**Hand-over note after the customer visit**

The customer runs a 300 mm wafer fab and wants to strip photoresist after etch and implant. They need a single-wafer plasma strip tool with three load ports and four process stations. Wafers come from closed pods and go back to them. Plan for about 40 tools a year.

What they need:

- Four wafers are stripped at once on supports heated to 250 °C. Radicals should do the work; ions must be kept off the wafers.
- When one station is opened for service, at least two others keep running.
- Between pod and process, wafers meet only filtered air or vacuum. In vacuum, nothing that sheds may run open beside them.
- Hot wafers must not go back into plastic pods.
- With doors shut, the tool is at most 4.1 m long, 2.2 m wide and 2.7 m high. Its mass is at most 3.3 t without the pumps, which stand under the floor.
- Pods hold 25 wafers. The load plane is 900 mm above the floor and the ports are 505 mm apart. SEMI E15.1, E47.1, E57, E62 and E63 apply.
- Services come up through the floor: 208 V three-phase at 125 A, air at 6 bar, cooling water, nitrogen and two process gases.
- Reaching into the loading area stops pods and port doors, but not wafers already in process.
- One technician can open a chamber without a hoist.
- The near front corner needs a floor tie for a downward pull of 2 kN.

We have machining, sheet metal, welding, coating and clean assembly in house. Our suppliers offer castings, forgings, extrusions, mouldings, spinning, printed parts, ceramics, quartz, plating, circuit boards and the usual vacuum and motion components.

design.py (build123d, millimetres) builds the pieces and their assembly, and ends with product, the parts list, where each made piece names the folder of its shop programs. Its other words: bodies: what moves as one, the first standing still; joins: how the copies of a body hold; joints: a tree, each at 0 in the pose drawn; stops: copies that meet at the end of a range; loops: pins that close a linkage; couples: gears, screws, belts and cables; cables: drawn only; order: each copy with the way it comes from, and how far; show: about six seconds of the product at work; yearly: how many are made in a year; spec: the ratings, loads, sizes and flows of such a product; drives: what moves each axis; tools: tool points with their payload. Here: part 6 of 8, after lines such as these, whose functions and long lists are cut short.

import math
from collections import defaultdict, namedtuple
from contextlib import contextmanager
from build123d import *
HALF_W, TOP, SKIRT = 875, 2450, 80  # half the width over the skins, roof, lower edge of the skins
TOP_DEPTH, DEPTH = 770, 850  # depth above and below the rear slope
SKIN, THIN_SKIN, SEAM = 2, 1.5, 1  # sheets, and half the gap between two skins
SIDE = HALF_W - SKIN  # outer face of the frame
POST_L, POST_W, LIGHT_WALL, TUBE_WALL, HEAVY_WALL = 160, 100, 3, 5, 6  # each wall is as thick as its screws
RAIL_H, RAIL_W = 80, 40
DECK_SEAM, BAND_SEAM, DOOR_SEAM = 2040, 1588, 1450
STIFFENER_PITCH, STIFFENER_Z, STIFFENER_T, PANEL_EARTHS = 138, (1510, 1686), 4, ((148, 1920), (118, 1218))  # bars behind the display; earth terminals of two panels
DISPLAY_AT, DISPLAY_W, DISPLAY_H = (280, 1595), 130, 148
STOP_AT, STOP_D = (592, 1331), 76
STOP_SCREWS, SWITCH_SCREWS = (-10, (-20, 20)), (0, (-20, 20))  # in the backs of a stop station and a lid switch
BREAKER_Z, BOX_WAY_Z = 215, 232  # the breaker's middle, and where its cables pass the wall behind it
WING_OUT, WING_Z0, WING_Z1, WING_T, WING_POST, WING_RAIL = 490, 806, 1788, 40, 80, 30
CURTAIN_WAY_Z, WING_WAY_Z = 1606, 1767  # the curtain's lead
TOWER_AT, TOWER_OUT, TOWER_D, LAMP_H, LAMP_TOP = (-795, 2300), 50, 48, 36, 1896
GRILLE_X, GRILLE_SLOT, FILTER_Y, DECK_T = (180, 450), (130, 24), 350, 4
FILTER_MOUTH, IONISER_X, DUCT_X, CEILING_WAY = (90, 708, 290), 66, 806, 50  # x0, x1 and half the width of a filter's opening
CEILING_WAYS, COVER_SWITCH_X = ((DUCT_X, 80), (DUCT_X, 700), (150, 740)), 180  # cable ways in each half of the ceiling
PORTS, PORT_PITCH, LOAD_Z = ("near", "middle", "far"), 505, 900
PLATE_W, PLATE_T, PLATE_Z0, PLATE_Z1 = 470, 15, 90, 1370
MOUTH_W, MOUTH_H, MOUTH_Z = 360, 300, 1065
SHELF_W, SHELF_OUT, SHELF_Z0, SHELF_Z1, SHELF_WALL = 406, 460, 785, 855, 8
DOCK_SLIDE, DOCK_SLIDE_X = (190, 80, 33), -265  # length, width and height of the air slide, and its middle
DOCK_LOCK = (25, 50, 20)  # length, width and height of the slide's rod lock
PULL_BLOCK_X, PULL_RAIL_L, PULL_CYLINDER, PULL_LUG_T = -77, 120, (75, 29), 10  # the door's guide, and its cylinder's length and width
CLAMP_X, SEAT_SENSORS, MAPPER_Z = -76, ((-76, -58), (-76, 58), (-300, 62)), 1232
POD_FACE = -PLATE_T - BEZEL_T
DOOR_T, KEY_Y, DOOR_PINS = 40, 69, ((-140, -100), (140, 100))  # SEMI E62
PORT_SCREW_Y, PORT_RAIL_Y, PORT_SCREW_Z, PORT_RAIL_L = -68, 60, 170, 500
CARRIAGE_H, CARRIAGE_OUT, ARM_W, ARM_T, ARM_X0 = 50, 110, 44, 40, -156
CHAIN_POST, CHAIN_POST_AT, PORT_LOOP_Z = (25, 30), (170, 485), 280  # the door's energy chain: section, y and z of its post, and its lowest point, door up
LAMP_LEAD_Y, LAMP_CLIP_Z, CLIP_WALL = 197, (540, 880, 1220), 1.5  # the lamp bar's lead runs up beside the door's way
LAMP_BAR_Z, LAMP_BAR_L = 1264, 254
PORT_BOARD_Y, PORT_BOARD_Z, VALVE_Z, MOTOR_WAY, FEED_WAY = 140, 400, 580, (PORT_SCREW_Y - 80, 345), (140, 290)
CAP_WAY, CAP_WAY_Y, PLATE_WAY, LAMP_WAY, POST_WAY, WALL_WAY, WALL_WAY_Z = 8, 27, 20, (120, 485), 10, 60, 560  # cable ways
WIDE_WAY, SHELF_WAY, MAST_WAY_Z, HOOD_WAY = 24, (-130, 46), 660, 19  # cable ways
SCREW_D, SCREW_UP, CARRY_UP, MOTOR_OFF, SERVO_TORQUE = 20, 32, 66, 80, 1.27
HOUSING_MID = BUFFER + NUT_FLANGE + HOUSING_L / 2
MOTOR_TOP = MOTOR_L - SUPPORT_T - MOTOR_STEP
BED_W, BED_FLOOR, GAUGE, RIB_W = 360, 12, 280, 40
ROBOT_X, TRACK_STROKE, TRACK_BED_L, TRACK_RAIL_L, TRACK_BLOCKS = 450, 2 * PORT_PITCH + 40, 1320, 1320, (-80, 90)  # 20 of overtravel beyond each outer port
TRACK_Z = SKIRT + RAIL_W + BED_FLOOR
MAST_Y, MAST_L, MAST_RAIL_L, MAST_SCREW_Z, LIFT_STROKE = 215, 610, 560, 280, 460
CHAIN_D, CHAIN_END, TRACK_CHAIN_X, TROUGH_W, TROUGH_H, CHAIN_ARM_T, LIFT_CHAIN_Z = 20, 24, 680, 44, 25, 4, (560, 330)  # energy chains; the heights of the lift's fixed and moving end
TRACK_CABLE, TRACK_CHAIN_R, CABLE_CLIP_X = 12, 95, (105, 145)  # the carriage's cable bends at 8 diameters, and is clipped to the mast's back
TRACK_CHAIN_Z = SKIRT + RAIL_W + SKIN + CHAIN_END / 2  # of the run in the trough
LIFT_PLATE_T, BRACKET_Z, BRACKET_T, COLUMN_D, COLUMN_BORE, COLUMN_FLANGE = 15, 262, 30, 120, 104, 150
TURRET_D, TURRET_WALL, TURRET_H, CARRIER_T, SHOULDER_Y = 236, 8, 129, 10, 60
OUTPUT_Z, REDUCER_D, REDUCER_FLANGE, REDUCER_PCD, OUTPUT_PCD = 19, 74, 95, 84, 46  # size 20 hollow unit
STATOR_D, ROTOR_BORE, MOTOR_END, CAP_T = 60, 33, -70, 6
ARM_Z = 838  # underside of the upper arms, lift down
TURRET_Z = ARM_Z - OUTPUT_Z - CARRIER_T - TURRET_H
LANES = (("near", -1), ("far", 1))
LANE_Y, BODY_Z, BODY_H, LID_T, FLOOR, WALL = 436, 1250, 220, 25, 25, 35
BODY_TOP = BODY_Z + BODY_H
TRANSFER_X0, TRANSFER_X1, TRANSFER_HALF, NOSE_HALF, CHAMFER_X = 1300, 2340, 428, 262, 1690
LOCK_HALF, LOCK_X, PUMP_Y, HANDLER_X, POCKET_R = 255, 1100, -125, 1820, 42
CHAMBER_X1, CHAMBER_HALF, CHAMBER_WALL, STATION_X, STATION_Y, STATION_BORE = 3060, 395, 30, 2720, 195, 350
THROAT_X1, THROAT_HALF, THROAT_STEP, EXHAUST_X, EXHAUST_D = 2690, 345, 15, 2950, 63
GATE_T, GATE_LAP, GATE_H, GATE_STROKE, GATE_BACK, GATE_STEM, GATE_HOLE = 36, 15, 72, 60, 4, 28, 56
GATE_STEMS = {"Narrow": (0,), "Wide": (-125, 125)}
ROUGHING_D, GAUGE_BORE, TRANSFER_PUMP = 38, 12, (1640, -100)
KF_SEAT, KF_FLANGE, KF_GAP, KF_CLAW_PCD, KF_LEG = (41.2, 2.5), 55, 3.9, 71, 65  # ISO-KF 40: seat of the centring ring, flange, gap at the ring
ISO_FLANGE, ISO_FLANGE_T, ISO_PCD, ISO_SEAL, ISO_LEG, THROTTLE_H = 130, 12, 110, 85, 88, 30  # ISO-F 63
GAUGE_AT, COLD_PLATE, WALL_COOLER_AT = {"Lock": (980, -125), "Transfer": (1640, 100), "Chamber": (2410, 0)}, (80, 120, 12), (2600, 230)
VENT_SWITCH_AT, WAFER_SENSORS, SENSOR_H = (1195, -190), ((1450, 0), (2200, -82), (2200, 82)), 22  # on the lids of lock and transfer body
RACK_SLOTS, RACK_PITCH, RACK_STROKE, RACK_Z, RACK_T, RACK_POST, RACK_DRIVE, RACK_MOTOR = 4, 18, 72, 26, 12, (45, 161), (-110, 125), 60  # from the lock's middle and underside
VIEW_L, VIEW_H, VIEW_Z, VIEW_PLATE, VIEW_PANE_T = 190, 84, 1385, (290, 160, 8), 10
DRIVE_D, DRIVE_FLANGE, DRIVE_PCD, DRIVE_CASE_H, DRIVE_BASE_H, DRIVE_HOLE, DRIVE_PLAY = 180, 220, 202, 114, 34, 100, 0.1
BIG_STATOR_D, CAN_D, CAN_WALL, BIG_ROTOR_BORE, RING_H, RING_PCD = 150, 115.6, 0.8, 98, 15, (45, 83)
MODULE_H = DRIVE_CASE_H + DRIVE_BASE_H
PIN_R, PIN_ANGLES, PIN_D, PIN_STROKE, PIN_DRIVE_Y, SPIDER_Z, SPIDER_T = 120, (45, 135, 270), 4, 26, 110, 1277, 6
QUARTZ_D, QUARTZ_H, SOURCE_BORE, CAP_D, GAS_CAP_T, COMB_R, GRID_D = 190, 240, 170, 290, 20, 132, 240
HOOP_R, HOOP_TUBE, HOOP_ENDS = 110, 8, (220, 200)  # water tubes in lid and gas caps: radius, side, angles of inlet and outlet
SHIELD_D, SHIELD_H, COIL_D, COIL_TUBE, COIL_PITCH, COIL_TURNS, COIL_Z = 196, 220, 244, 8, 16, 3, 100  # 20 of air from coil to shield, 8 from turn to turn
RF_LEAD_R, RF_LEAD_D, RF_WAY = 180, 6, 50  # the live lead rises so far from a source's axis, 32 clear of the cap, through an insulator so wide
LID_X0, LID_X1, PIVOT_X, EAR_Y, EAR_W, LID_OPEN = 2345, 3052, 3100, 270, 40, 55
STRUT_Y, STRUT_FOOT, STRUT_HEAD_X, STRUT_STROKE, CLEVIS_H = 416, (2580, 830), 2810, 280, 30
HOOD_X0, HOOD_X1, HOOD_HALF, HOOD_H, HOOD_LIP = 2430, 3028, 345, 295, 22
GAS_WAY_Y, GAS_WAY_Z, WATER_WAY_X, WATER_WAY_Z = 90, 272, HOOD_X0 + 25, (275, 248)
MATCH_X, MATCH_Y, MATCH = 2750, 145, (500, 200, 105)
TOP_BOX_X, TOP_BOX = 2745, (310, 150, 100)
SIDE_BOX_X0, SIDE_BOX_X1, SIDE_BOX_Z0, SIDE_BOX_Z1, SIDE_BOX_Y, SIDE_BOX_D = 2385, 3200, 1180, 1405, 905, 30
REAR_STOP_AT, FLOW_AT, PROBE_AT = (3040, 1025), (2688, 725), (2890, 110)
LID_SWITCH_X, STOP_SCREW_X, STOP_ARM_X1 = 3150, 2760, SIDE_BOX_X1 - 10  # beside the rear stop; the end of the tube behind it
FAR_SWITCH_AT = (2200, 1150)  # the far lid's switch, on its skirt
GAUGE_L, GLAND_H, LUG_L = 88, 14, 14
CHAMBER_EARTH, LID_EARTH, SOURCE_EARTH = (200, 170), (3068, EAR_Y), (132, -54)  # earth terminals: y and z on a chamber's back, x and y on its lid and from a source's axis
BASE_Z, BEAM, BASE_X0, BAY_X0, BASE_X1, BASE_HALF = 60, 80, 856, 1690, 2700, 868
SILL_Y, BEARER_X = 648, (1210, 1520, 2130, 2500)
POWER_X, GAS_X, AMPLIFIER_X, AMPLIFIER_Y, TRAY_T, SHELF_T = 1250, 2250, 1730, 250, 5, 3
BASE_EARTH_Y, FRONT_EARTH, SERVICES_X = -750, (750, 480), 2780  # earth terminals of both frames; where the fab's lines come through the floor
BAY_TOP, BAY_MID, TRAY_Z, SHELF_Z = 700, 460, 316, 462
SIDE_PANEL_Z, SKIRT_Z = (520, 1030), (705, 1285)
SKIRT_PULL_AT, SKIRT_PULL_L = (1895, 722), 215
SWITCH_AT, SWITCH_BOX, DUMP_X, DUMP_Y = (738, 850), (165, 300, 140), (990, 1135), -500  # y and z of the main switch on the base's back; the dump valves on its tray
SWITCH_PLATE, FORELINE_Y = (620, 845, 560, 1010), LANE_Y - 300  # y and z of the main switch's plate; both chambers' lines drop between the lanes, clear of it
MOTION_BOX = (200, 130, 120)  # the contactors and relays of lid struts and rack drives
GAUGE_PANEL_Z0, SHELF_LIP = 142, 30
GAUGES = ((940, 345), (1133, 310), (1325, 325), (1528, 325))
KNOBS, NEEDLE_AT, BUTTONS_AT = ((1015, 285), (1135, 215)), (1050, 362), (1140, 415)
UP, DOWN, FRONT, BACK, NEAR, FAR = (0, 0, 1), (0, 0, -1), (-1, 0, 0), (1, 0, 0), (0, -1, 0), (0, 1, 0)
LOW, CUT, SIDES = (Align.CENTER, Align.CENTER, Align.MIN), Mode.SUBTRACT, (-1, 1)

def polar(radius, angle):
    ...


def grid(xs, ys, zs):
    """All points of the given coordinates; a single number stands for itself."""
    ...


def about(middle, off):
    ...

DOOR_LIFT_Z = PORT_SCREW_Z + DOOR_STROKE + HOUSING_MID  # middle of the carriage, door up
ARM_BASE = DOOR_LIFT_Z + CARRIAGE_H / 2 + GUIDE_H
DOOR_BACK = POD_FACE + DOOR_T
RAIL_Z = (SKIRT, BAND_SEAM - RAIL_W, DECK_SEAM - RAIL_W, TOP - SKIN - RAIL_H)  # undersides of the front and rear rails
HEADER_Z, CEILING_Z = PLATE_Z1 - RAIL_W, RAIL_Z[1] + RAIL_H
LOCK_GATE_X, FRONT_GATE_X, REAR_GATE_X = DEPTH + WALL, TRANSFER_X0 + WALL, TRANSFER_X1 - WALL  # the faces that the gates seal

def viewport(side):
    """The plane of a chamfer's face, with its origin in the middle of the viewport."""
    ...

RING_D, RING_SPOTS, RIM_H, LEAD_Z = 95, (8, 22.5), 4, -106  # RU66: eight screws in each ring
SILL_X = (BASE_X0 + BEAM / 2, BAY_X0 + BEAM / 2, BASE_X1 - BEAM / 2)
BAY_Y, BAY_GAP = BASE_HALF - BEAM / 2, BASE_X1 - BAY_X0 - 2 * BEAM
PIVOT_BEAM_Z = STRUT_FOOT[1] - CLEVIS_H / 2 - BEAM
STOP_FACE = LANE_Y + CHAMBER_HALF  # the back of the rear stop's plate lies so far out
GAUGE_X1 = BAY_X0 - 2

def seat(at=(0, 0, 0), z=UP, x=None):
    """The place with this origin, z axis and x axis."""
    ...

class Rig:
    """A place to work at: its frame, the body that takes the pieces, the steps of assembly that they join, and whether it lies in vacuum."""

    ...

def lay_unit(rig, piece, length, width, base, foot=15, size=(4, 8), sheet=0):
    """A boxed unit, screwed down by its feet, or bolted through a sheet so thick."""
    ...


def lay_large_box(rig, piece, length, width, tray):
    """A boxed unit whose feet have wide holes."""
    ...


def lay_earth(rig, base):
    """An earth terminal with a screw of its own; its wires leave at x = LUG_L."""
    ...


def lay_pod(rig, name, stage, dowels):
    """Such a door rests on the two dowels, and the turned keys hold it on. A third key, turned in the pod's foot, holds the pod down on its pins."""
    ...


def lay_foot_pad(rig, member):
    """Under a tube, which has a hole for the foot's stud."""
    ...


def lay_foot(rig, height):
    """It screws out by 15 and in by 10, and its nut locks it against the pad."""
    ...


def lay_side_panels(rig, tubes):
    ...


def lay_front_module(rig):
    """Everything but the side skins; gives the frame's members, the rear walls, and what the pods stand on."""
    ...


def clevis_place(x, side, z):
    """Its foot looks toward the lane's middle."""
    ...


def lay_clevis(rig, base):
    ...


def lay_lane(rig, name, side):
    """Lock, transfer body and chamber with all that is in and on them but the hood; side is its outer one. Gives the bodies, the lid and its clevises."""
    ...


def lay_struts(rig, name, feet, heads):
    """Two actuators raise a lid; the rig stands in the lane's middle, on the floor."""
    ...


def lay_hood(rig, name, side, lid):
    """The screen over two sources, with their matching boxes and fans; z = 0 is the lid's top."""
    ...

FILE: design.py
def lay_base_frame(rig):
    """The welded base on its feet; gives its members by name."""
    def across(piece, xs, z, half, way=UP, **joins):
        return rig.put_all(piece, [seat((x, -half, z + BEAM / 2), FAR) for x in xs], way, **joins)

    def along(piece, x, y, z, way, **joins):
        return rig.put(piece, seat((x, y, z), BACK), way, **joins)

    deck, girder_z, tubes = BASE_Z + BEAM, BODY_Z - 2 * BEAM, defaultdict(list)
    sills = [across("Cross sill", SILL_X[:1], BASE_Z, BASE_HALF)[0]]
    for piece, x0, x1 in zip(("Front sill", "Rear sill"), SILL_X, SILL_X[1:]):
        longs = rig.put_all(piece, [seat((x0 + BEAM / 2, side * SILL_Y, BASE_Z + BEAM / 2), BACK) for side in SIDES], BACK, weld=sills[-1])
        sills += across("Cross sill", [x1], BASE_Z, BASE_HALF, BACK, weld=longs)
    for sill, x in zip(sills, SILL_X):
        for side in SIDES:
            lay_foot_pad(rig.at(Pos(x, side * SILL_Y, BASE_Z)), sill)
            lay_foot(rig.at(Pos(x, side * SILL_Y, 0)), BASE_Z)
    for side in SIDES:
        outward, rail_y = (0, side, 0), side * (BASE_HALF - RAIL_W / 2)
        columns = tubes["columns", side] = [rig.put("Column", Pos(x, side * SILL_Y, deck), weld=sill) for sill, x in zip(sills, SILL_X)]
        posts = tubes["posts", side] = [rig.put("Bay post", Pos(x, side * BAY_Y, deck), weld=sill) for sill, x in zip(sills[1:], SILL_X[1:])]
        tubes["girders"].append(along("Girder", BASE_X0, side * SILL_Y, girder_z + BEAM / 2, UP, weld=columns))
        inner = along("Bay rail", BAY_X0 + BEAM, side * SILL_Y, TRAY_Z - RAIL_W / 2, outward, weld=columns[1:])
        rails = tubes["rails", side] = [along("Bay rail", BAY_X0 + BEAM, rail_y, z - RAIL_W / 2, outward, weld=sills[1:] if z == deck else posts)
                                        for z in (deck, TRAY_Z, BAY_MID + RAIL_W / 2, BAY_TOP)]
        tubes["tray", side] = rig.put("Generator tray", Pos((BAY_X0 + BASE_X1) / 2, side * (BASE_HALF - 158), TRAY_Z), outward, weld=(inner, rails[1]))
        tubes["panel posts", side] = [rig.put("Panel post", Pos(x, rail_y - side * SKIN, deck), outward, weld=other) for x, other in ((SILL_X[0], sills[0]), (BAY_X0 - RAIL_W / 2, posts[0]))]
    beam = across("Pivot beam", [STRUT_FOOT[0]], PIVOT_BEAM_Z, BASE_HALF, FRONT, weld=[tubes["columns", side][2] for side in SIDES])[0]
    stay = rig.put("Stop stay", seat((SILL_X[2], -SILL_Y - BEAM / 2, REAR_STOP_AT[1]), NEAR), NEAR, weld=tubes["columns", -1][2])
    arm = along("Stop arm", BASE_X1 - BEAM, RAIL_W / 2 - STOP_FACE, REAR_STOP_AT[1], NEAR, weld=stay)
    plate = rig.put("Switch plate", Pos(BASE_X1, 0, 0), BACK, weld=(tubes["columns", 1][2], tubes["posts", 1][1]))
    bearers = across("Bearer", BEARER_X, BODY_Z - BEAM, SILL_Y + BEAM / 2, weld=tubes["girders"])
    for member, x, z in (*[(sill, x, BASE_Z) for sill, x in zip(sills, SILL_X)], (beam, STRUT_FOOT[0], PIVOT_BEAM_Z)):
        for side in SIDES:
            rig.put("Beam plug", seat((x, side * BASE_HALF, z + BEAM / 2), (0, side, 0)), (0, side, 0), 20, press=member)
    rig.put("Wing cap", seat((STOP_ARM_X1, RAIL_W / 2 - STOP_FACE, REAR_STOP_AT[1]), BACK, UP), BACK, 20, press=arm)
    return tubes | {"sills": sills, "beam": beam, "bearers": bearers, "stop arm": arm, "switch plate": plate}


def lay_services(rig, tubes):
    """Power, gas and amplifiers on a tray in the base, the main switch on its back, and two generators in each bay."""
    level = rig.at(Pos(0, 0, BASE_Z + BEAM))
    with level.aside("service tray", [(0, 0, 10), (2000, 0, 0)]) as bench:
        tray, top = bench.put("Base tray", Pos((BASE_X0 + BASE_X1) / 2, 0, 0)), bench.at(Pos(0, 0, TRAY_T))
        lay_large_box(top.at(Pos(POWER_X, 0, 0)), "Power box", 500, 900, tray)
        lay_large_box(top.at(Pos(GAS_X, 0, 0)), "Gas box", 620, 800, tray)
        for side in SIDES:
            lay_unit(top.at(seat((AMPLIFIER_X, side * AMPLIFIER_Y, 0), UP, FAR)), "Handler amplifier", 200, 130, tray)
        lay_unit(top.at(seat((AMPLIFIER_X, 0, 0), UP, FAR)), "Motion contactor", *MOTION_BOX[:2], tray)
        for x in DUMP_X:
            lay_unit(top.at(Pos(x, DUMP_Y, 0)), "Dump valve", 90, 60, tray, 12)
    for sill, x in zip(tubes["sills"], SILL_X):
        level.screw((6, 16), DOWN, grid(x, (-500, 500), TRAY_T), tray, sill)
    mount, off, heights = rig.at(seat((BASE_X1 + TRAY_T, *SWITCH_AT), BACK)), (SWITCH_BOX[0] + 15) / 2, about(0, SWITCH_BOX[1] / 2 - 15)
    switch = mount.put("Main switch")
    mount.screw((6, 16), DOWN, grid(-off, heights, 3), [switch, tubes["switch plate"]], tubes["columns", 1][2])
    mount.screw((6, 16), DOWN, grid(off, heights, 3), switch, tubes["switch plate"])
    for side in SIDES:
        for x in about((BAY_X0 + BASE_X1) / 2, 210):
            bay = rig.at(Pos(x, side * (BASE_HALF - 168), TRAY_Z + SHELF_T))
            unit = bay.put("Generator", way=(0, side, 0))
            bay.screw((5, 12), UP, grid((-150, 150), side * 40, -SHELF_T), tubes["tray", side], unit)


def lay_gauge_panel(rig):
    sheet = rig.put("Gauge panel")
    for piece, spots, off in (("Gauge", GAUGES, 22), ("Regulator", KNOBS, 15), ("Needle valve", [NEEDLE_AT], 15), ("Button strip", [BUTTONS_AT], 93)):
        for x, z in spots:
            unit = rig.put(piece, seat((x, 0, z), NEAR), NEAR)
            rig.button((3, 8), NEAR, grid(about(x, off), SKIN, z), sheet, unit)
    return sheet


def lay_covers(rig, side, tubes, transfer):
    """The sheets of one side of the mainframe."""
    outward, inward = (0, side, 0), (0, -side, 0)

    def hang(piece, out):
        return rig.put(piece, Pos(0, -out if side < 0 else out - SKIN, 0), outward)

    def fix(sheet, out, xs, heights, members):
        for x, member in zip(xs, members):
            rig.button((5, 10), inward, grid(x, side * out, heights), sheet, member)

    flank, posts, rails = SILL_Y + BEAM / 2 + SKIN, tubes["posts", side], tubes["rails", side]
    sheet = rig.put("Side panel", Pos(0, -flank if side < 0 else flank - SKIN, 0), [(0, side * 20, 0), (-120, 0, 0), (0, side * 400, 0)])
    fix(sheet, flank, SILL_X[:2], (BAY_TOP + 30, SIDE_PANEL_Z[1] - 40), tubes["columns", side])
    fix(hang("Bay panel", BASE_HALF + SKIN), BASE_HALF + SKIN, (BAY_X0 + 60, BASE_X1 - 68), (BAY_MID + 50, BAY_TOP - 50), posts)
    grille = hang("Grille", BASE_HALF + SKIN)
    for z, rail in zip((BASE_Z + BEAM - RAIL_W / 2, TRAY_Z - RAIL_W / 2), rails):
        rig.button((5, 10), inward, grid((BAY_X0 + BEAM + 25, BASE_X1 - BEAM - 25), side * (BASE_HALF + SKIN), z), grille, rail)
    post_x = (SILL_X[0], BAY_X0 - RAIL_W / 2)
    if side < 0:
        with rig.at(Pos(0, -BASE_HALF, 0)).aside("gauge panel", NEAR) as bench:
            sheet = lay_gauge_panel(bench)
    else:
        sheet = hang("Blank panel", BASE_HALF)
    fix(sheet, BASE_HALF, post_x, (GAUGE_PANEL_Z0 + 30, SHELF_Z - 60), tubes["panel posts", side])
    shelf = rig.put("Shelf", Pos((BASE_X0 + GAUGE_X1) / 2, side * BASE_HALF, SHELF_Z) * Rot(0, 0, 90 + 90 * side), outward)
    fix(shelf, BASE_HALF, (post_x[0] - 11, post_x[1] - 11), SHELF_Z - 18, tubes["panel posts", side])
    step = rig.put("Step panel", Pos(BAY_X0, side * (BASE_HALF + flank) / 2, (SHELF_Z + BAY_TOP) / 2), outward)
    rig.button((5, 10), BACK, grid(BAY_X0 - SKIN, side * BAY_Y, about((SHELF_Z + BAY_TOP) / 2, 70)), step, posts[0])
    with rig.aside(f"skirt {side}", outward) as bench:
        skirt_copy, z = bench.put("Near skirt" if side < 0 else "Far skirt"), (BODY_Z + SKIRT_Z[1]) / 2
        grip = bench.at(seat((SKIRT_PULL_AT[0], side * (LANE_Y + TRANSFER_HALF + SKIN), SKIRT_PULL_AT[1]), outward, (-side, 0, 0)))
        grip.screw((4, 8), UP, grid(about(0, SKIRT_PULL_L / 2 - 12), 0, -SKIN), skirt_copy, grip.put("Skirt pull"))
        if side > 0:
            face = bench.at(seat((FAR_SWITCH_AT[0], LANE_Y + TRANSFER_HALF + SKIN, FAR_SWITCH_AT[1]), FAR))
            face.screw((4, 12), UP, grid(*SWITCH_SCREWS, -SKIN), skirt_copy, face.put("Lid switch"))
            face.bore(POST_WAY, DOWN, (0, 0, 0), SKIN, skirt_copy)
    rig.button((5, 10), inward, grid((CHAMFER_X + 70, TRANSFER_X1 - 60), side * (LANE_Y + TRANSFER_HALF + SKIN), z), skirt_copy, transfer)
    chamfer_rig = rig.at(Pos(0, side * LANE_Y, z - VIEW_Z + BODY_Z) * viewport(side).location)
    chamfer_rig.button((5, 10), DOWN, grid((-150, 150), 0, SKIN), skirt_copy, transfer)


def lay_near_fittings(rig, tubes, chamber):
    wall, arm = -STOP_FACE, tubes["stop arm"]
    plate = rig.put("Stop plate", Pos(0, wall - SKIN, 0), [(0, 0, -1), (900, 0, 0)])
    rig.button((5, 10), FAR, grid((2450, 2650), wall - SKIN, BODY_Z + 13), plate, chamber)
    rig.button((4, 10), FAR, grid(STOP_SCREW_X, wall - SKIN, about(REAR_STOP_AT[1], 22)), plate, arm)
    for pieces, x, screws in ((("Stop guard", "Stop button"), REAR_STOP_AT[0], STOP_SCREWS), (("Lid switch",), LID_SWITCH_X, SWITCH_SCREWS)):
        face = rig.at(seat((x, wall - SKIN, REAR_STOP_AT[1]), NEAR))  # each is screwed on through the arm, and its lead leaves through the arm's back
        case, *_ = face.step([face.place(piece) for piece in pieces])
        face.screw((4, 12), UP, grid(*screws, -SKIN - LIGHT_WALL), [arm, plate], case, sunk=RAIL_W - LIGHT_WALL, beyond=10)
        face.bore(POST_WAY, DOWN, (0, 0, 0), SKIN + RAIL_W, plate, arm)
        face.put("Tube bush", seat((0, 0, -SKIN - RAIL_W), DOWN), DOWN, 10, press=arm)
    spots = grid((2450, 3020), wall, (BODY_Z + 50, BODY_Z + 120))
    rig.put_all("Standoff", [seat(at, NEAR) for at in spots], NEAR)
    box = rig.put("Side box", seat(((SIDE_BOX_X0 + SIDE_BOX_X1) / 2, -SIDE_BOX_Y, (SIDE_BOX_Z0 + SIDE_BOX_Z1) / 2), NEAR), NEAR)
    rig.screw((6, 90), FAR, [(x, -SIDE_BOX_Y, z) for x, _, z in spots], box, chamber)
    mount = rig.at(Pos(FLOW_AT[0], -BASE_HALF, FLOW_AT[1]))
    switch = mount.put("Flow switch", way=NEAR)
    mount.screw((5, 45), FAR, grid((-32, -8), -39, -43), switch, tubes["posts", -1][1], sunk=6)


def lay_mainframe(rig):
    """Gives the two locks."""
    tubes, lanes = lay_base_frame(rig), {}
    lay_services(rig, tubes)
    lay_earth(rig.at(seat((STRUT_FOOT[0], BASE_EARTH_Y, PIVOT_BEAM_Z + BEAM), UP, FAR)), tubes["beam"])
    for name, side in LANES:
        lane = rig.at(Pos(0, side * LANE_Y, 0))
        feet = [lay_clevis(lane.at(clevis_place(STRUT_FOOT[0], flank, STRUT_FOOT[1])), tubes["beam"]) for flank in SIDES]
        with lane.at(Pos(0, 0, BODY_Z)).aside("lane " + name) as bench:
            (lock, transfer, chamber), lid, clevises = lay_lane(bench, name, side)
        for bearer, x, body in zip(tubes["bearers"], BEARER_X, (lock, transfer, transfer, chamber)):
            lane.screw((8, 20), UP, grid(x, (-150, 150), BODY_Z - HEAVY_WALL), bearer, body, sunk=BEAM - HEAVY_WALL, beyond=140)
        lay_struts(lane, name, feet, clevises)
        lay_hood(lane.on("lid " + name).at(Pos(0, 0, BODY_TOP + LID_T)), name, side, lid)
        lanes[side] = lock, transfer, chamber
    for side in lanes:
        lay_covers(rig, side, tubes, lanes[side][1])
    lay_near_fittings(rig, tubes, lanes[-1][2])
    return [lanes[side][0] for side in lanes]


def lay_tool():
    rig = Rig()
    locks = lay_mainframe(rig)
    with rig.aside("front module", FRONT) as bench:
        tubes, walls, docks = lay_front_module(bench)
    for side, wall, lock in zip(SIDES, walls, locks):
        rig.screw((6, 16), BACK, grid(DEPTH - SKIN, about(side * LANE_Y, 220), about(BODY_Z + BODY_H / 2, 70)), wall, lock)
    lay_side_panels(rig, tubes)
    for k, name in enumerate(PORTS):
        lay_pod(rig.at(Pos(0, (k - 1) * PORT_PITCH, 0)), name, *docks[name])


lay_tool()

# Supply rails
#   208 V three-phase 125 A: floor -> main switch, which locks the whole tool off -> power box -> through its contactor four generators (20 A each, with their
#       control leads) and four pedestal heaters (7 A each, with their thermocouples), and through the control breaker (25 A) both supplies
#   Earth: power box -> a terminal on each frame and chamber, and on to the lids, coils, shields and two panels; the other skins are bonded by toothed washers, which are left out
#   48 V 105 A: drive supply -> fuse block -> track amplifier (40 A fuse; 11 A and 33 A at peak, with its brake), door amplifier (63 A; three such motors), servo amplifier on the
#       mast (40 A; lift as the track, turn and both reaches 5.5 A and 11 A), and through the power box two handler amplifiers (50 A; two torque motors each, 9 A and 22 A).
#       One screw axis speeds up at a time, which with both handlers at peak torque draws 95 A. Each encoder answers its motor's amplifier.
#   24 V 40 A: logic supply -> fuse block -> computer (8 A fuse; display, tower, ceiling's wafer sensors), each fan filter (6 A), ioniser, stop board with the light curtain, and
#       each port board (2 A; valves, lamp bar, end, seat and clamp sensors, mapper), and through the power box (20 A, fused again there) the motion contactor,
#       throttles, matches, probes, fans, and the gas box with the pilot valves and the inputs of gauges, vent switches and the lanes' wafer sensors
#   Motion contactor: two contactors in series -> reversing relays -> four lid struts (3 A each) and two rack drives; without power their screws lock. A lid's relays are fed
#       through its own hold-to-run switch, from which the whole lid is in sight.
#   Stop loop: both stop buttons and the three cover switches in series -> two relays of the stop board -> safe torque off of all amplifiers, the power box's contactor,
#       the motion contactor and both dump valves
#   Light curtain -> two more relays -> the ports' dump valve and the door amplifier's safe torque off alone; they pull in again when the field is clear. The docks' rod locks
#       hold the pods where they stand meanwhile, and robots and plasma run on
#   Air 6 bar: one regulator -> dump valve -> port valve blocks (dock and its rod lock, clamp, pull, keys); the other -> dump valve -> pilot valves (gates, pins, angle valves). Without air
#       the docks are locked, the gates stay latched and the angle valves shut. Twin hoses and their end sensors' leads are drawn as one
#   Vacuum: locks and transfer bodies -> roughing valves -> one line a lane; each chamber -> its own throttle -> angle valve -> its own line; the pumps stand under the floor
#   Gas: floor -> gas box -> round the lid's hinge to the gas caps, and to the vent ports
#   Water: floor -> gas box -> a lid's hoops and coils in series, a chamber's four cold plates in series, the locks' cold plates and the generators -> flow switch -> floor
#   RF runs only while the chamber's gauge reads vacuum, which keeps its lid shut, the hood's switch is made, and the flow switch and the branch's own in the gas box read water.
#       A lid's RF and water lines are uncoupled before it is raised, and its struts get power only once the couplings' contacts have opened; RF plugs are left out
AIR, GAS, COPPER, EARTH, BELLOWS, CHAIN = "#4a78c0 plastic", "#c8bc98 plastic", "copper", "#58a830 plastic", "stainless steel", "black plastic"
DECK_Z = RAIL_Z[2] + RAIL_H + DECK_T
POWER_TOP, GAS_TOP, DUMP_TOP, MOTION_TOP = [BASE_Z + BEAM + TRAY_T + high for high in (420, 480, 100, MOTION_BOX[2])]
(_, MIDDLE_WAY_Y), (_, REAR_WAY_Y), (FRONT_WAY_X, FRONT_WAY_Y) = CEILING_WAYS


def wire_controls(rig):
    low, high, rear_y = DECK_Z + 25, DECK_Z + 55, -REAR_WAY_Y - 8
    rig.cable(10, (1000, -446, 500), (930, -446, 500), (900, -446, WALL_WAY_Z), (DUCT_X, -446, WALL_WAY_Z), (DUCT_X, -700, 300), (560, -720, BOX_WAY_Z), (344, -720, BOX_WAY_Z), (344, -HALF_W, BOX_WAY_Z))
    rig.cable(10, (357, -HALF_W, BOX_WAY_Z), (357, -750, BOX_WAY_Z), (560, -750, 260), (DUCT_X, -730, 400), (DUCT_X, rear_y, 1500), (DUCT_X, rear_y, 1800), (690, -675, 1900), (690, -675, high), (690, -60, high), (580, -60, high))
    # From supply to supply, into the fuse block, and out of it to both amplifiers, computer and stop board
    rig.cable(8, (420, 105, high), (420, 125, high))
    rig.cable(16, (150, 105, low), (150, 330, low), (240, 330, low))
    rig.cable(10, (420, 255, high), (420, 270, high))
    rig.cable(12, (420, 350, low), (420, 365, low))
    rig.cable(10, (240, 340, high), (205, 340, high), (205, 600, high), (240, 600, low), (280, 600, low))
    rig.cable(6, (240, 285, high), (75, 285, high), (75, -250, high), (220, -250, high), (220, -310, high))
    rig.cable(5, (240, 300, high), (60, 300, high), (60, -172, high), (280, -172, low), (336, -172, low))
    rig.cable(4, (400, -310, low), (400, -265, low + 12), (380, -220, low))  # reset
    rig.cable(5, (560, -310, high + 45), (560, 380, high + 45), (520, 380, low), (480, 380, low))  # bus
    rig.cable(5, (440, 495, low), (440, 560, low))
    # Safe torque off: the track's comes from the stop loop alone, the doors' from behind the light curtain's relays.
    rig.cable(5, (424, -174, low), (600, -174, low - 12), (600, 580, low - 12), (480, 580, low + 14))
    rig.cable(5, (424, -204, low), (608, -204, low - 19), (608, 400, low - 19), (480, 400, low + 22))
    # To the mainframe: 48 V, 24 V with the bus, and the stop loop with the contactor's and the dump valves' cores
    for k, (d, start) in enumerate(((12, [(520, 335, high), (690, 335, high), (690, 12, high)]), (8, [(520, 320, high), (665, 320, high), (665, 12, high)]), (8, [(424, -194, low), (640, -194, low), (640, -18, low)]))):
        (x, y, _), way = start[-1], MIDDLE_WAY_Y + 12 * (k - 1)
        rig.cable(d, *start, (x, y, 1900 - 25 * k), (DUCT_X, way, 1800), (DUCT_X, way, 700), (DUCT_X, 446 - 13 * k, WALL_WAY_Z), (900, 446 - 13 * k, WALL_WAY_Z), (940, 440 - 13 * k, 500), (1000, 440 - 13 * k, 500))
    for side in SIDES:  # fan filters, and the wafer sensors before the locks
        rig.cable(6, (520, 290 + 8 * side, low), (625, 290 + 8 * side, low), (625, 10 * side, low), (625, 10 * side, 1950), (625, side * 250, 1850), (625, side * 250, CEILING_Z + SKIN + 100))
        rig.cable(4, (DUCT_X, side * LANE_Y, CEILING_Z + SKIN + SENSOR_H), (DUCT_X, side * LANE_Y, 1870), (650, 4 * side, 1930), (650, 4 * side, high + 15), (650, 10 * side - 400, high + 15), (580, 10 * side - 400, high + 15))
    x, y = FRONT_WAY_X - 8, FRONT_WAY_Y - 8
    rig.cable(5, (IONISER_X, 600, CEILING_Z - 45), (IONISER_X, 660, CEILING_Z - 45), (x, y, CEILING_Z - 45), (x, y, 1900), (630, 672, 1950), (630, 672, low), (505, 600, low), (505, 350, low))
    # Tower, display, stop button and light curtains; their leads pass through the posts.
    rig.cable(5, (-SKIN, *TOWER_AT), (140, *TOWER_AT), (200, -660, 2230), (200, -610, 2230))
    x, y = FRONT_WAY_X + 11, -FRONT_WAY_Y - 11
    rig.cable(5, (DISPLAY_AT[0], -HALF_W, DISPLAY_AT[1]), (DISPLAY_AT[0], -800, DISPLAY_AT[1]), (x, y, 1560), (x, y, 1860), (130, -680, 1950), (130, -680, high), (230, -660, high), (230, -610, high))
    x, y = STOP_AT[0] - 4, 8 - REAR_WAY_Y
    rig.cable(5, (x, -HALF_W, STOP_AT[1]), (x, -800, STOP_AT[1]), (x, -740, 1480), (DUCT_X, y, 1480), (DUCT_X, y, 1780), (640, -680, 1900), (640, -680, low), (640, -260, low), (400, -260, low), (400, -220, low))
    for side in SIDES:
        y, z, x = side * (SIDE - WING_T / 2), WING_WAY_Z, WING_POST / 2 - WING_OUT
        up = [(70, -680, 1900), (70, -680, low), (130, -240, low), (350, -240, low), (350, -220, low)] if side < 0 else [(650, 645, 1900), (650, 645, low), (618, 500, low), (618, -135, low), (380, -135, low), (380, -160, low)]
        rig.cable(4, (x, y - side * WING_T / 2, CURTAIN_WAY_Z), (x, y, CURTAIN_WAY_Z), (x, y, z), (170, y, z), (170, side * 690, 1860), *up)
    # The cover switches, in series
    back, (under, over), x = SIDE - 28, about(DOOR_SEAM, RAIL_W / 2 + 7), FRONT_WAY_X + 11
    rig.cable(4, (COVER_SWITCH_X + 8, -back, under), (COVER_SWITCH_X + 8, 35 - back, under), (COVER_SWITCH_X + 8, 35 - back, over), (COVER_SWITCH_X + 8, -back, over))
    for side, up in ((-1, [(85, -680, 1950), (85, -680, low), (140, -205, low), (336, -205, low)]), (1, [(665, 645, 1950), (665, 645, high + 15), (600, 500, high + 45), (600, -140, high + 45), (300, -140, high), (300, -190, low), (336, -190, low)])):
        rig.cable(4, (COVER_SWITCH_X - 8, side * back, over), (COVER_SWITCH_X - 8, side * (back - 45), over), (x, side * FRONT_WAY_Y, 1560), (x, side * FRONT_WAY_Y, 1860), *up)
    # Earth wires of the display panel and the service panel
    (upper, lower), face, (x, y) = [(x + LUG_L, z) for x, z in PANEL_EARTHS], 2 - SIDE, FRONT_EARTH
    rig.cable(4, (upper[0], face, upper[1]), (upper[0], -790, upper[1]), (upper[0], 11 - FRONT_WAY_Y, 1800), (upper[0], 11 - FRONT_WAY_Y, 1300), (lower[0], -810, lower[1]), (lower[0], face, lower[1]), finish=EARTH)
    rig.cable(4, (lower[0], face, lower[1]), (lower[0], -800, lower[1] - 30), (lower[0], -790, 185), (x, -740, 185), (x, y + LUG_L, 185), (x, y + LUG_L, SKIRT + RAIL_H + 2), finish=EARTH)

def wire_port(rig, k, name):
    """Motor lead, control lead and air come along the floor behind the ports."""
    y, low, lift, pull, dock = (k - 1) * PORT_PITCH, DECK_Z + 20 + 10 * k, "door lift " + name, "door pull " + name, "dock " + name
    port, back, on_plate, way = rig.at(Pos(0, y, 0)), 52 + 12 * k, -PLATE_T - 20, 11 * (k - 1) - FRONT_WAY_Y
    rig.cable(8, (300 + 15 * k, 495, low), (300 + 15 * k, 540, low), (back + 20, 540, low), (back + 20, -660 + 10 * k, low), (back + 20, -660 + 10 * k, 1950), (FRONT_WAY_X - 11, way, 1800), (FRONT_WAY_X - 11, way, 300),
              (back + 30, -650, 215), (back, y + MOTOR_WAY[0] + 60 * (k == 0), 215), (back, y + MOTOR_WAY[0], MOTOR_WAY[1]), (-PLATE_T - SCREW_UP, y + MOTOR_WAY[0], MOTOR_WAY[1]), (-PLATE_T - SCREW_UP, y + MOTOR_WAY[0], PORT_SCREW_Z + MOTOR_TOP))
    # Its 24 V comes from a fuse of its own, and the bus with it.
    rig.cable(6, (260 + 15 * k, 310, DECK_Z + 70), (260 + 15 * k, 310, low + 85), (110 + 12 * k, 310, low + 85), (110 + 12 * k, -650, low + 85), (110 + 12 * k, -650, 1950), (FRONT_WAY_X, way, 1800), (FRONT_WAY_X, way, 280), (back, -670, 195),
              (back, y + FEED_WAY[0] - 4, 195), (back, y + FEED_WAY[0] - 4, FEED_WAY[1]), (on_plate, y + FEED_WAY[0] - 4, FEED_WAY[1]), (on_plate, y + FEED_WAY[0] - 4, PORT_BOARD_Z - 44))
    x, through = DUMP_X[0] - 35 + 10 * k, -422 - 8 * k
    rig.cable(6, (x, DUMP_Y, DUMP_TOP), (x, DUMP_Y, 480), (950, through, WALL_WAY_Z - 14), (DUCT_X - 16, through, WALL_WAY_Z - 14),
              (DUCT_X - 16, -690 - 8 * k, 200), (back, -690 - 8 * k, 175), (back, y + FEED_WAY[0] + 4, 175), (back + 10, y + FEED_WAY[0] + 4, FEED_WAY[1]), (-80, y + FEED_WAY[0] + 4, FEED_WAY[1]), (-80, y + FEED_WAY[0] + 4, VALVE_Z - 35), (-PLATE_T - 40, y + FEED_WAY[0] + 4, VALVE_Z - 35), finish=AIR)
    port.cable(5, (on_plate, PORT_BOARD_Y, PORT_BOARD_Z + 44), (on_plate, PORT_BOARD_Y, VALVE_Z - 50))
    # The lamp bar's lead passes the plate below the lowered door, and is clipped up the plate's back beside it.
    clipped = CLIP_WALL + 1.6
    port.cable(3, (on_plate, LAMP_WAY[0], PORT_BOARD_Z + 44), (on_plate, *LAMP_WAY), (12, *LAMP_WAY), (clipped, LAMP_LEAD_Y, LAMP_WAY[1]), (clipped, LAMP_LEAD_Y, LAMP_BAR_Z), (12, 0, LAMP_BAR_Z), (-PLATE_T, 0, LAMP_BAR_Z))
    # Up through the shelf: air for the dock's slide, its rod lock and the clamp, and the leads of end and seat sensors
    (x, across), level, slide_end = SHELF_WAY, SHELF_Z1 + 14, DOCK_SLIDE_X + DOCK_SLIDE[0] / 2
    port.cable(6, (-PLATE_T - 40, 150, VALVE_Z + 35), (-90, 150, VALVE_Z + 35), (-90, 120, 740), (x + 4, across - 2, 790), (x + 4, across - 2, level + 4), (slide_end, 25, level + 4), finish=AIR)
    port.cable(4, (-PLATE_T - 40, 150, VALVE_Z + 20), (-100, 150, VALVE_Z + 20), (-100, 120, 740), (x - 3, across - 4, 790), (x - 3, across - 4, level + 4), dock, (CLAMP_X, across - 4, level + 4), (CLAMP_X, 22, level + 4), finish=AIR)
    lock_x = DOCK_SLIDE_X - (DOCK_SLIDE[0] + DOCK_LOCK[0]) / 2
    port.cable(4, (-PLATE_T - 40, 160, VALVE_Z + 28), (-108, 160, VALVE_Z + 28), (-108, 126, 740), (x - 6, across + 2, 790), (x - 6, across + 2, level + 9), (lock_x, across + 2, level), (lock_x, DOCK_LOCK[1] / 2, level), finish=AIR)
    start = [(on_plate, 111, PORT_BOARD_Z - 6), (on_plate - 12, 100, PORT_BOARD_Z - 6), (on_plate - 12, 100, 740), (x, across + 5, 790), (x, across + 5, level)]
    port.cable(4, *start, (slide_end, 34, level))
    for at in SEAT_SENSORS:
        port.cable(3, *start, dock, (at[0] + 30 * (1 if at[0] < x else -1), at[1], level), (*at, level), (*at, LOAD_Z - 20))
    # An energy chain of radius 55 takes the air for the pull and the keys, and the mapper's lead, to the carriage; with the door down its loop ends 5 above the cover's lower edge.
    over, pocket, chain_x, (post_y, post_z) = ARM_BASE + ARM_T + 40, POD_FACE + DOOR_T - 14, -CARRIAGE_OUT - CHAIN_END / 2, CHAIN_POST_AT

    def loop(out, wide, start, end):
        """From the height start to the height end, so far before the chain's middle and outside it."""
        x, fixed, moving, low = chain_x - out, post_y + wide, PORT_RAIL_Y - wide, PORT_LOOP_Z - wide
        return (x, fixed, start), (x, fixed, low, (fixed - moving) / 2), (x, moving, low, (fixed - moving) / 2), lift, (x, moving, end)

    port.cable(CHAIN_D, *loop(0, 0, post_z - 35, DOOR_LIFT_Z - 35), finish=CHAIN)
    port.cable(6, (-PLATE_T - 40, 166, VALVE_Z + 10), *loop(4, -4, VALVE_Z + 10, over + 14), pull, (-80, PORT_RAIL_Y + 4, over + 14), (-80, 11, over + 14), (-80, 11, ARM_BASE + ARM_T + PULL_CYLINDER[1]), finish=AIR)
    for side in SIDES:
        z, beside = VALVE_Z - 8 + 6 * side, 38 * side
        port.cable(4, (-PLATE_T - 40, 166, z), (-90, post_y + 4, z), *loop(3.5 * side, 4, z, over + 5 * (side > 0)), pull, (-100 - 6 * side, 4 * side, over + 5 * (side < 0)), (DOOR_BACK - 12, 4 * side, over), (DOOR_BACK - 12, beside, over + 35),
                   (DOOR_BACK + 25, beside, over + 105), (DOOR_BACK + 25, beside, MOUTH_Z - 60), (DOOR_BACK + 25, 4 * side, MOUTH_Z), (pocket, 4 * side, MOUTH_Z), (pocket, side * (KEY_Y - 22), MOUTH_Z), finish=AIR)
    port.cable(3, (on_plate, 160, PORT_BOARD_Z + 44), (-70, 150, post_z - 25), (-70, 150, post_z + 35), *loop(-3.5, -4, post_z + 35, over - 6), pull, (-92, 0, over - 6), (DOOR_BACK - 16, 0, over - 6), (DOOR_BACK - 16, 52, over + 25),
               (DOOR_BACK + 25, 52, over + 105), (DOOR_BACK + 25, 52, MAPPER_Z - 60), (DOOR_BACK + 11, 52, MAPPER_Z - 15), (DOOR_BACK + 11, 32, MAPPER_Z - 15))


def wire_front_robot(rig):
    low, motor_y, foot = DECK_Z + 40, -TRACK_STROKE / 2 - HOUSING_MID + MOTOR_TOP, TURRET_Z - OUTPUT_Z + MOTOR_END - CAP_T
    x, floor = ROBOT_X + MOTOR_OFF, TRACK_Z + 5
    rig.cable(8, (480, 612, low), (690, 612, low), (690, 655, low), (690, 655, 1900), (DUCT_X, REAR_WAY_Y, 1800), (DUCT_X, REAR_WAY_Y, 300), (690, 720, 200), (x, 720, floor), (x, motor_y + 90, floor),
              (x, motor_y + 40, TRACK_Z + SCREW_UP), (x, motor_y, TRACK_Z + SCREW_UP))
    # 48 V, bus and stop loop reach the carriage in one cable. It comes down behind the track, passes under the chain arm's way, and rolls in an energy chain over the trough.
    back, x, lower, upper, under = MAST_Y + BED_FLOOR + 30, TRACK_CHAIN_X, TRACK_CHAIN_Z, TRACK_CHAIN_Z + 2 * TRACK_CHAIN_R, SKIRT + RAIL_H + TRACK_CABLE
    apex, clipped = -TRACK_STROKE / 4 - 45 - TRACK_CHAIN_R, MAST_Y + BED_FLOOR + CLIP_WALL + TRACK_CABLE / 2 + 0.1
    loop = [(x, apex, lower, TRACK_CHAIN_R), (x, apex, upper, TRACK_CHAIN_R), "track"]
    rig.cable(CHAIN_D, (x, -35, lower), *loop, (x, -35, upper), finish=CHAIN)
    rig.cable(TRACK_CABLE, (520, 305, low), (675, 305, low), (675, -10, low), (675, -10, 1900), (DUCT_X, -MIDDLE_WAY_Y, 1800), (DUCT_X, -MIDDLE_WAY_Y, under), (DUCT_X, 330, under), (x, 330, under), (x, 130, lower), *loop,
              (x, clipped, upper, 48), (ROBOT_X + 40, clipped, upper, 48), (ROBOT_X + 40, back, MAST_SCREW_Z + 150))
    mast = rig.on("track").at(Pos(ROBOT_X, 0, 0))
    mast.cable(8, (MOTOR_OFF + 5, back, MAST_SCREW_Z + 350), (MOTOR_OFF + 5, back, MAST_WAY_Z), (MOTOR_OFF, back - 10, MAST_WAY_Z), (MOTOR_OFF, MAST_Y - SCREW_UP, MAST_WAY_Z), (MOTOR_OFF, MAST_Y - SCREW_UP, MAST_SCREW_Z + MOTOR_TOP))
    # A second chain stands beside the mast, with one lead for each actuator's motor and encoder.
    arm_foot, apex = ARM_Z - OUTPUT_Z + MOTOR_END - CAP_T, LIFT_CHAIN_Z[0] + 110
    x, fixed, moving = -(BED_W + CHAIN_END) / 2, MAST_Y + BED_FLOOR / 2, MAST_Y - CARRY_UP - LIFT_PLATE_T / 2
    mast.cable(CHAIN_D, (x, fixed, LIFT_CHAIN_Z[0] + 35), (x, fixed, apex), (x, moving, apex), "lift", (x, moving, LIFT_CHAIN_Z[1] + 35), finish=CHAIN)
    for k, side in enumerate((0, -1, 1)):
        plug, off = -40 - 8 * k, 5.2 * side
        start = [(plug, back, MAST_SCREW_Z + 150), (plug, back, 380), (x, back, 380), (x, fixed + off, 470), (x, fixed + off, apex + off), (x, moving - off, apex + off), "lift", (x, moving - off, 240), (-120, 3 * side, 240), (0 if side else -20, 3 * side, 240)]
        if side:
            mast.cable(5, *start, (0, 3 * side, foot - 20), "turn", (0, 3 * side, TURRET_Z + 45), (0, side * (SHOULDER_Y - CAP_WAY_Y), TURRET_Z + 45), (0, side * (SHOULDER_Y - CAP_WAY_Y), arm_foot + 16))
        else:
            mast.cable(5, *start, (0, CAP_WAY_Y, foot - 60), (0, CAP_WAY_Y, foot + 16))


def lane_cable(rig, side):
    """Lays cables in a lane's own y, which grows away from the other lane."""
    def cable(d, *route, **more):
        rig.cable(d, *[p if isinstance(p, str) else (p[0], side * p[1], p[2]) for p in route], **more)

    return cable


def wire_bodies(cable, side):
    """Drives, valves, sensors, vacuum lines and cooling water of a lane's three bodies."""
    cable(10, (POWER_X + 250, AMPLIFIER_Y, 180), (AMPLIFIER_X - 65, AMPLIFIER_Y, 180))
    for k in range(2):
        z = BODY_Z - k * MODULE_H
        for d, x, height, radius in ((5, 1990 + 30 * k, z + LEAD_Z, BIG_STATOR_D / 2 - 4), (2, 1975 + 30 * k, z - DRIVE_CASE_H - 17, 44)):
            cable(d, (AMPLIFIER_X + 12 * d - 20 * k, 320, 204), (AMPLIFIER_X + 12 * d - 20 * k, 320, 720), (x, LANE_Y + 12 * k, 780), (x, LANE_Y + 12 * k, height - 60), (x, LANE_Y, height), (HANDLER_X + radius, LANE_Y, height),
                  *[(HANDLER_X + 44, LANE_Y, z - DRIVE_CASE_H - 4)] * (d == 2))
    under, valve_end, black = BODY_Z - 160, BODY_Z - KF_GAP - KF_LEG - ROUGHING_D - 28, "black rubber"
    pumps = [(x, LANE_Y + side * y) for x, y in ((LOCK_X, PUMP_Y), TRANSFER_PUMP)]
    cylinders = [*[(x + GATE_STEM, LANE_Y, under) for x in (LOCK_GATE_X, FRONT_GATE_X)], *[(*at, valve_end) for at in pumps], *[(REAR_GATE_X - GATE_STEM, LANE_Y + y, under) for y in GATE_STEMS["Wide"]],
                 *[(STATION_X, LANE_Y + flank * STATION_Y + side * PIN_DRIVE_Y, BODY_Z - 70 - PIN_STROKE) for flank in SIDES], (EXHAUST_X, LANE_Y, BODY_Z - THROTTLE_H - ISO_LEG - EXHAUST_D - 28)]
    leads = [(8, AIR, at) for at in cylinders] + [(5, black, (x, LANE_Y + side * y, BODY_Z - GAUGE_L)) for x, y in GAUGE_AT.values()] + [(6, GAS, (x + 18, y, valve_end)) for x, y in pumps]
    for k, (d, finish, (x, y, z)) in enumerate(leads):
        level, run, over = 835 + 6.5 * k, 120 + 9 * k, 1120 - 10 * k
        across = [(x, run, over), (x, y, over)] if x == STATION_X else [(x, y, level)]  # the pin lifts' hoses pass over the main switch
        cable(d, (GAS_X - 200, run, GAS_TOP), (GAS_X - 200, run, level), (x, run, level) if abs(y - run) > 60 else (x - 80, run, level), *across, (x, y, z), finish=finish)
    x, y = LOCK_X + RACK_DRIVE[0], LANE_Y + side * RACK_DRIVE[1]
    cable(6, (AMPLIFIER_X - 30, 22, MOTION_TOP), (AMPLIFIER_X - 30, 22, 820), (x, 22, 820), (x, y, 820), (x, y, BODY_Z - 70 - RACK_STROKE - RACK_MOTOR))
    top = BODY_TOP + LID_T
    for k, (x, y, high) in enumerate(((*VENT_SWITCH_AT, 68), *[(*at, SENSOR_H) for at in WAFER_SENSORS])):  # over the lids, and down between the lanes
        y, gap = LANE_Y + side * y, 125 + 7 * k
        cable(4, (x, y, top + high), (x, y, top + high + 16), (x + 40, y, top + high + 16), (x + 40, gap, top + 3), (1275, gap, top + 3), (1275, gap, 800), (GAS_X - 250, gap, 800), (GAS_X - 250, gap, GAS_TOP))
    cable(6, (POWER_X + 100, 40, POWER_TOP), (POWER_X + 100, 40, 660), (CHAMBER_X1, 40, 660), (CHAMBER_X1, LANE_Y, 900), (CHAMBER_X1, LANE_Y, BODY_Z - 75))  # throttle
    outlet, line_y, line_z = BODY_Z - KF_GAP - KF_LEG, 85, 1010
    for (x, y), aside, onward in zip(pumps, (55, -55), ([(SERVICES_X, line_y, line_z), (SERVICES_X, line_y, 0)], [])):
        bend = y + side * 125
        cable(ROUGHING_D, (x, y + side * KF_LEG, outlet), (x, bend, outlet), (x, bend, line_z + 70), (x + aside, bend, line_z), (x + aside, line_y, line_z), *onward, finish=BELLOWS)
    outlet = BODY_Z - THROTTLE_H - ISO_LEG
    cable(EXHAUST_D, (EXHAUST_X, LANE_Y - ISO_LEG, outlet), (EXHAUST_X, FORELINE_Y, outlet), (EXHAUST_X, FORELINE_Y, 0), finish=BELLOWS)
    # Water runs through the chamber's plates under one wall, the floor and the other wall, and on its back.
    face, x, (inner, outer), back, middle = BODY_Z - COLD_PLATE[2], WALL_COOLER_AT[0], about(LANE_Y, WALL_COOLER_AT[1]), CHAMBER_X1 + COLD_PLATE[2], BODY_Z + BODY_H / 2
    low = face - 46
    cable(12, (2540, 390, GAS_TOP), (2540, 390, 690), (2670, inner - 30, 690), (2670, inner - 30, low - 60), (x, inner - 30, low), (x, inner - 30, face))
    cable(12, (x, inner + 30, face), (x, inner + 30, low), (STATION_X - 30, LANE_Y - 15, low), (STATION_X - 30, LANE_Y - 15, face))
    cable(12, (STATION_X + 30, LANE_Y + 15, face), (STATION_X + 30, LANE_Y + 15, low), (x, LANE_Y + 15, low), (x, outer - 30, low), (x, outer - 30, face))
    cable(12, (x, outer + 30, face), (x, outer + 30, low), (back + 50, outer + 30, low), (back + 50, LANE_Y + 40, middle), (back, LANE_Y + 40, middle))
    cable(12, (back, LANE_Y - 40, middle), (back + 55, LANE_Y - 40, middle), (back + 55, 374, 674), (2540, 374, 674), (2540, 374, GAS_TOP))
    for k, way in enumerate(SIDES):  # cooling water of the lock's floor
        x, edge = LOCK_X + 60 * way, 1060 + 70 * k
        cable(14, (LOCK_X + 20 * way, LANE_Y, face), (LOCK_X + 20 * way, LANE_Y, face - 18), (x, LANE_Y + 30, BODY_Z - 35), (x, LANE_Y + LOCK_HALF - 50, BODY_Z - 45), (edge, 712, BODY_Z - 60), (edge, 712, 1060), (edge, 520 + 25 * k, 1060),
              (edge, 520 + 25 * k, 600 - 20 * k), (1850, 520 + 25 * k - 40, 600 - 20 * k), (1850, 300 + 25 * k, 600 - 20 * k), (GAS_X - 310, 300 + 25 * k, 600 - 20 * k), finish=COPPER)


def wire_source(cable, lid, k, flank, side):
    """Gas, RF and water of one source under its hood; gives the way of the water from its cap toward the other source."""
    top, y, way, duct = BODY_TOP + LID_T, LANE_Y + flank * STATION_Y, flank * side, LANE_Y + flank * MATCH_Y
    cap, coil, (inlet, outlet) = QUARTZ_H + GAS_CAP_T, COIL_D / 2, [polar(HOOP_R, angle) for angle in HOOP_ENDS]

    def at(u, v, z):
        """As the source sees it: one stands turned half round against the other."""
        return STATION_X + way * u, y + flank * v, top + z

    hole, behind = LANE_Y + flank * GAS_WAY_Y, PIVOT_X + 50
    cable(5, (GAS_X + 310, 15 + 10 * k, 560), (behind, 15 + 10 * k, 560), (behind, hole, 1100), (behind, hole, top - 60), lid, (PIVOT_X, hole, top + 100), (PIVOT_X, hole, top + GAS_WAY_Z), (STATION_X, hole, top + GAS_WAY_Z),
          at(0, -40, cap + 28), at(0, 0, cap + 28), at(0, 0, cap + GLAND_H), finish=GAS)
    # The live lead is rigid tube. It rises beside the cap, straight into its insulator, and keeps 20 of air from all that is earthed and 90 from the gas hose.
    hot = COIL_Z + COIL_PITCH * COIL_TURNS
    cable(RF_LEAD_D, lid, at(coil, 0, hot), at(coil + 13, 30, hot + 2), at(RF_LEAD_R, 30, hot + 12), at(RF_LEAD_R, 0, hot + 40), at(RF_LEAD_R, 0, HOOD_H + 20), finish=COPPER)
    lug = SOURCE_EARTH[0], SOURCE_EARTH[1] + LUG_L
    cable(6, lid, at(coil, 0, COIL_Z), at(lug[0], -30, COIL_Z - 12), at(*lug, 2), finish=COPPER)
    cable(4, lid, at(*polar(SHIELD_D / 2, -20), 20), at(coil, -42, 20), at(*lug, 2), finish=EARTH)  # the shield's strap
    cable(3, lid, (TOP_BOX_X + 60, duct, top + HOOD_H + MATCH[2] + 20), (TOP_BOX_X + 90, duct, top + HOOD_H + MATCH[2] + 20), (TOP_BOX_X + 90, duct, top + HOOD_H + MATCH[2]))
    # Water: coupling, lid's hoop, coil, and through an insulating tube the cap's hoop
    way_z, drop, run = top + WATER_WAY_Z[k], LANE_Y + HOOD_HALF - 70 + 30 * k, 40 + 12 * k
    cable(8, lid, (WATER_WAY_X, LANE_Y + HOOD_HALF, way_z), (WATER_WAY_X, drop, way_z), (WATER_WAY_X, drop, top + run), (WATER_WAY_X, LANE_Y, top + run), at(inlet[0], -STATION_Y, run), at(*inlet, run), at(*inlet, 0), finish=AIR)
    cable(8, lid, at(*outlet, 0), at(*outlet, 70), at(-165, outlet[1], 70), at(-165, -180, 70), at(160, -180, 70), at(160, -33, 70), at(lug[0], -33, 70), finish=AIR)
    cable(8, lid, at(RF_LEAD_R, 0, 210), at(235, 0, 210), at(235, -175, 210), at(inlet[0], -175, 210), at(inlet[0], -175, cap + 24), at(*inlet, cap + 24), at(*inlet, cap), finish=AIR)
    return [at(*outlet, cap), at(*outlet, cap + 24), at(-165, outlet[1], cap + 24), at(-165, -STATION_Y, cap + 24)]
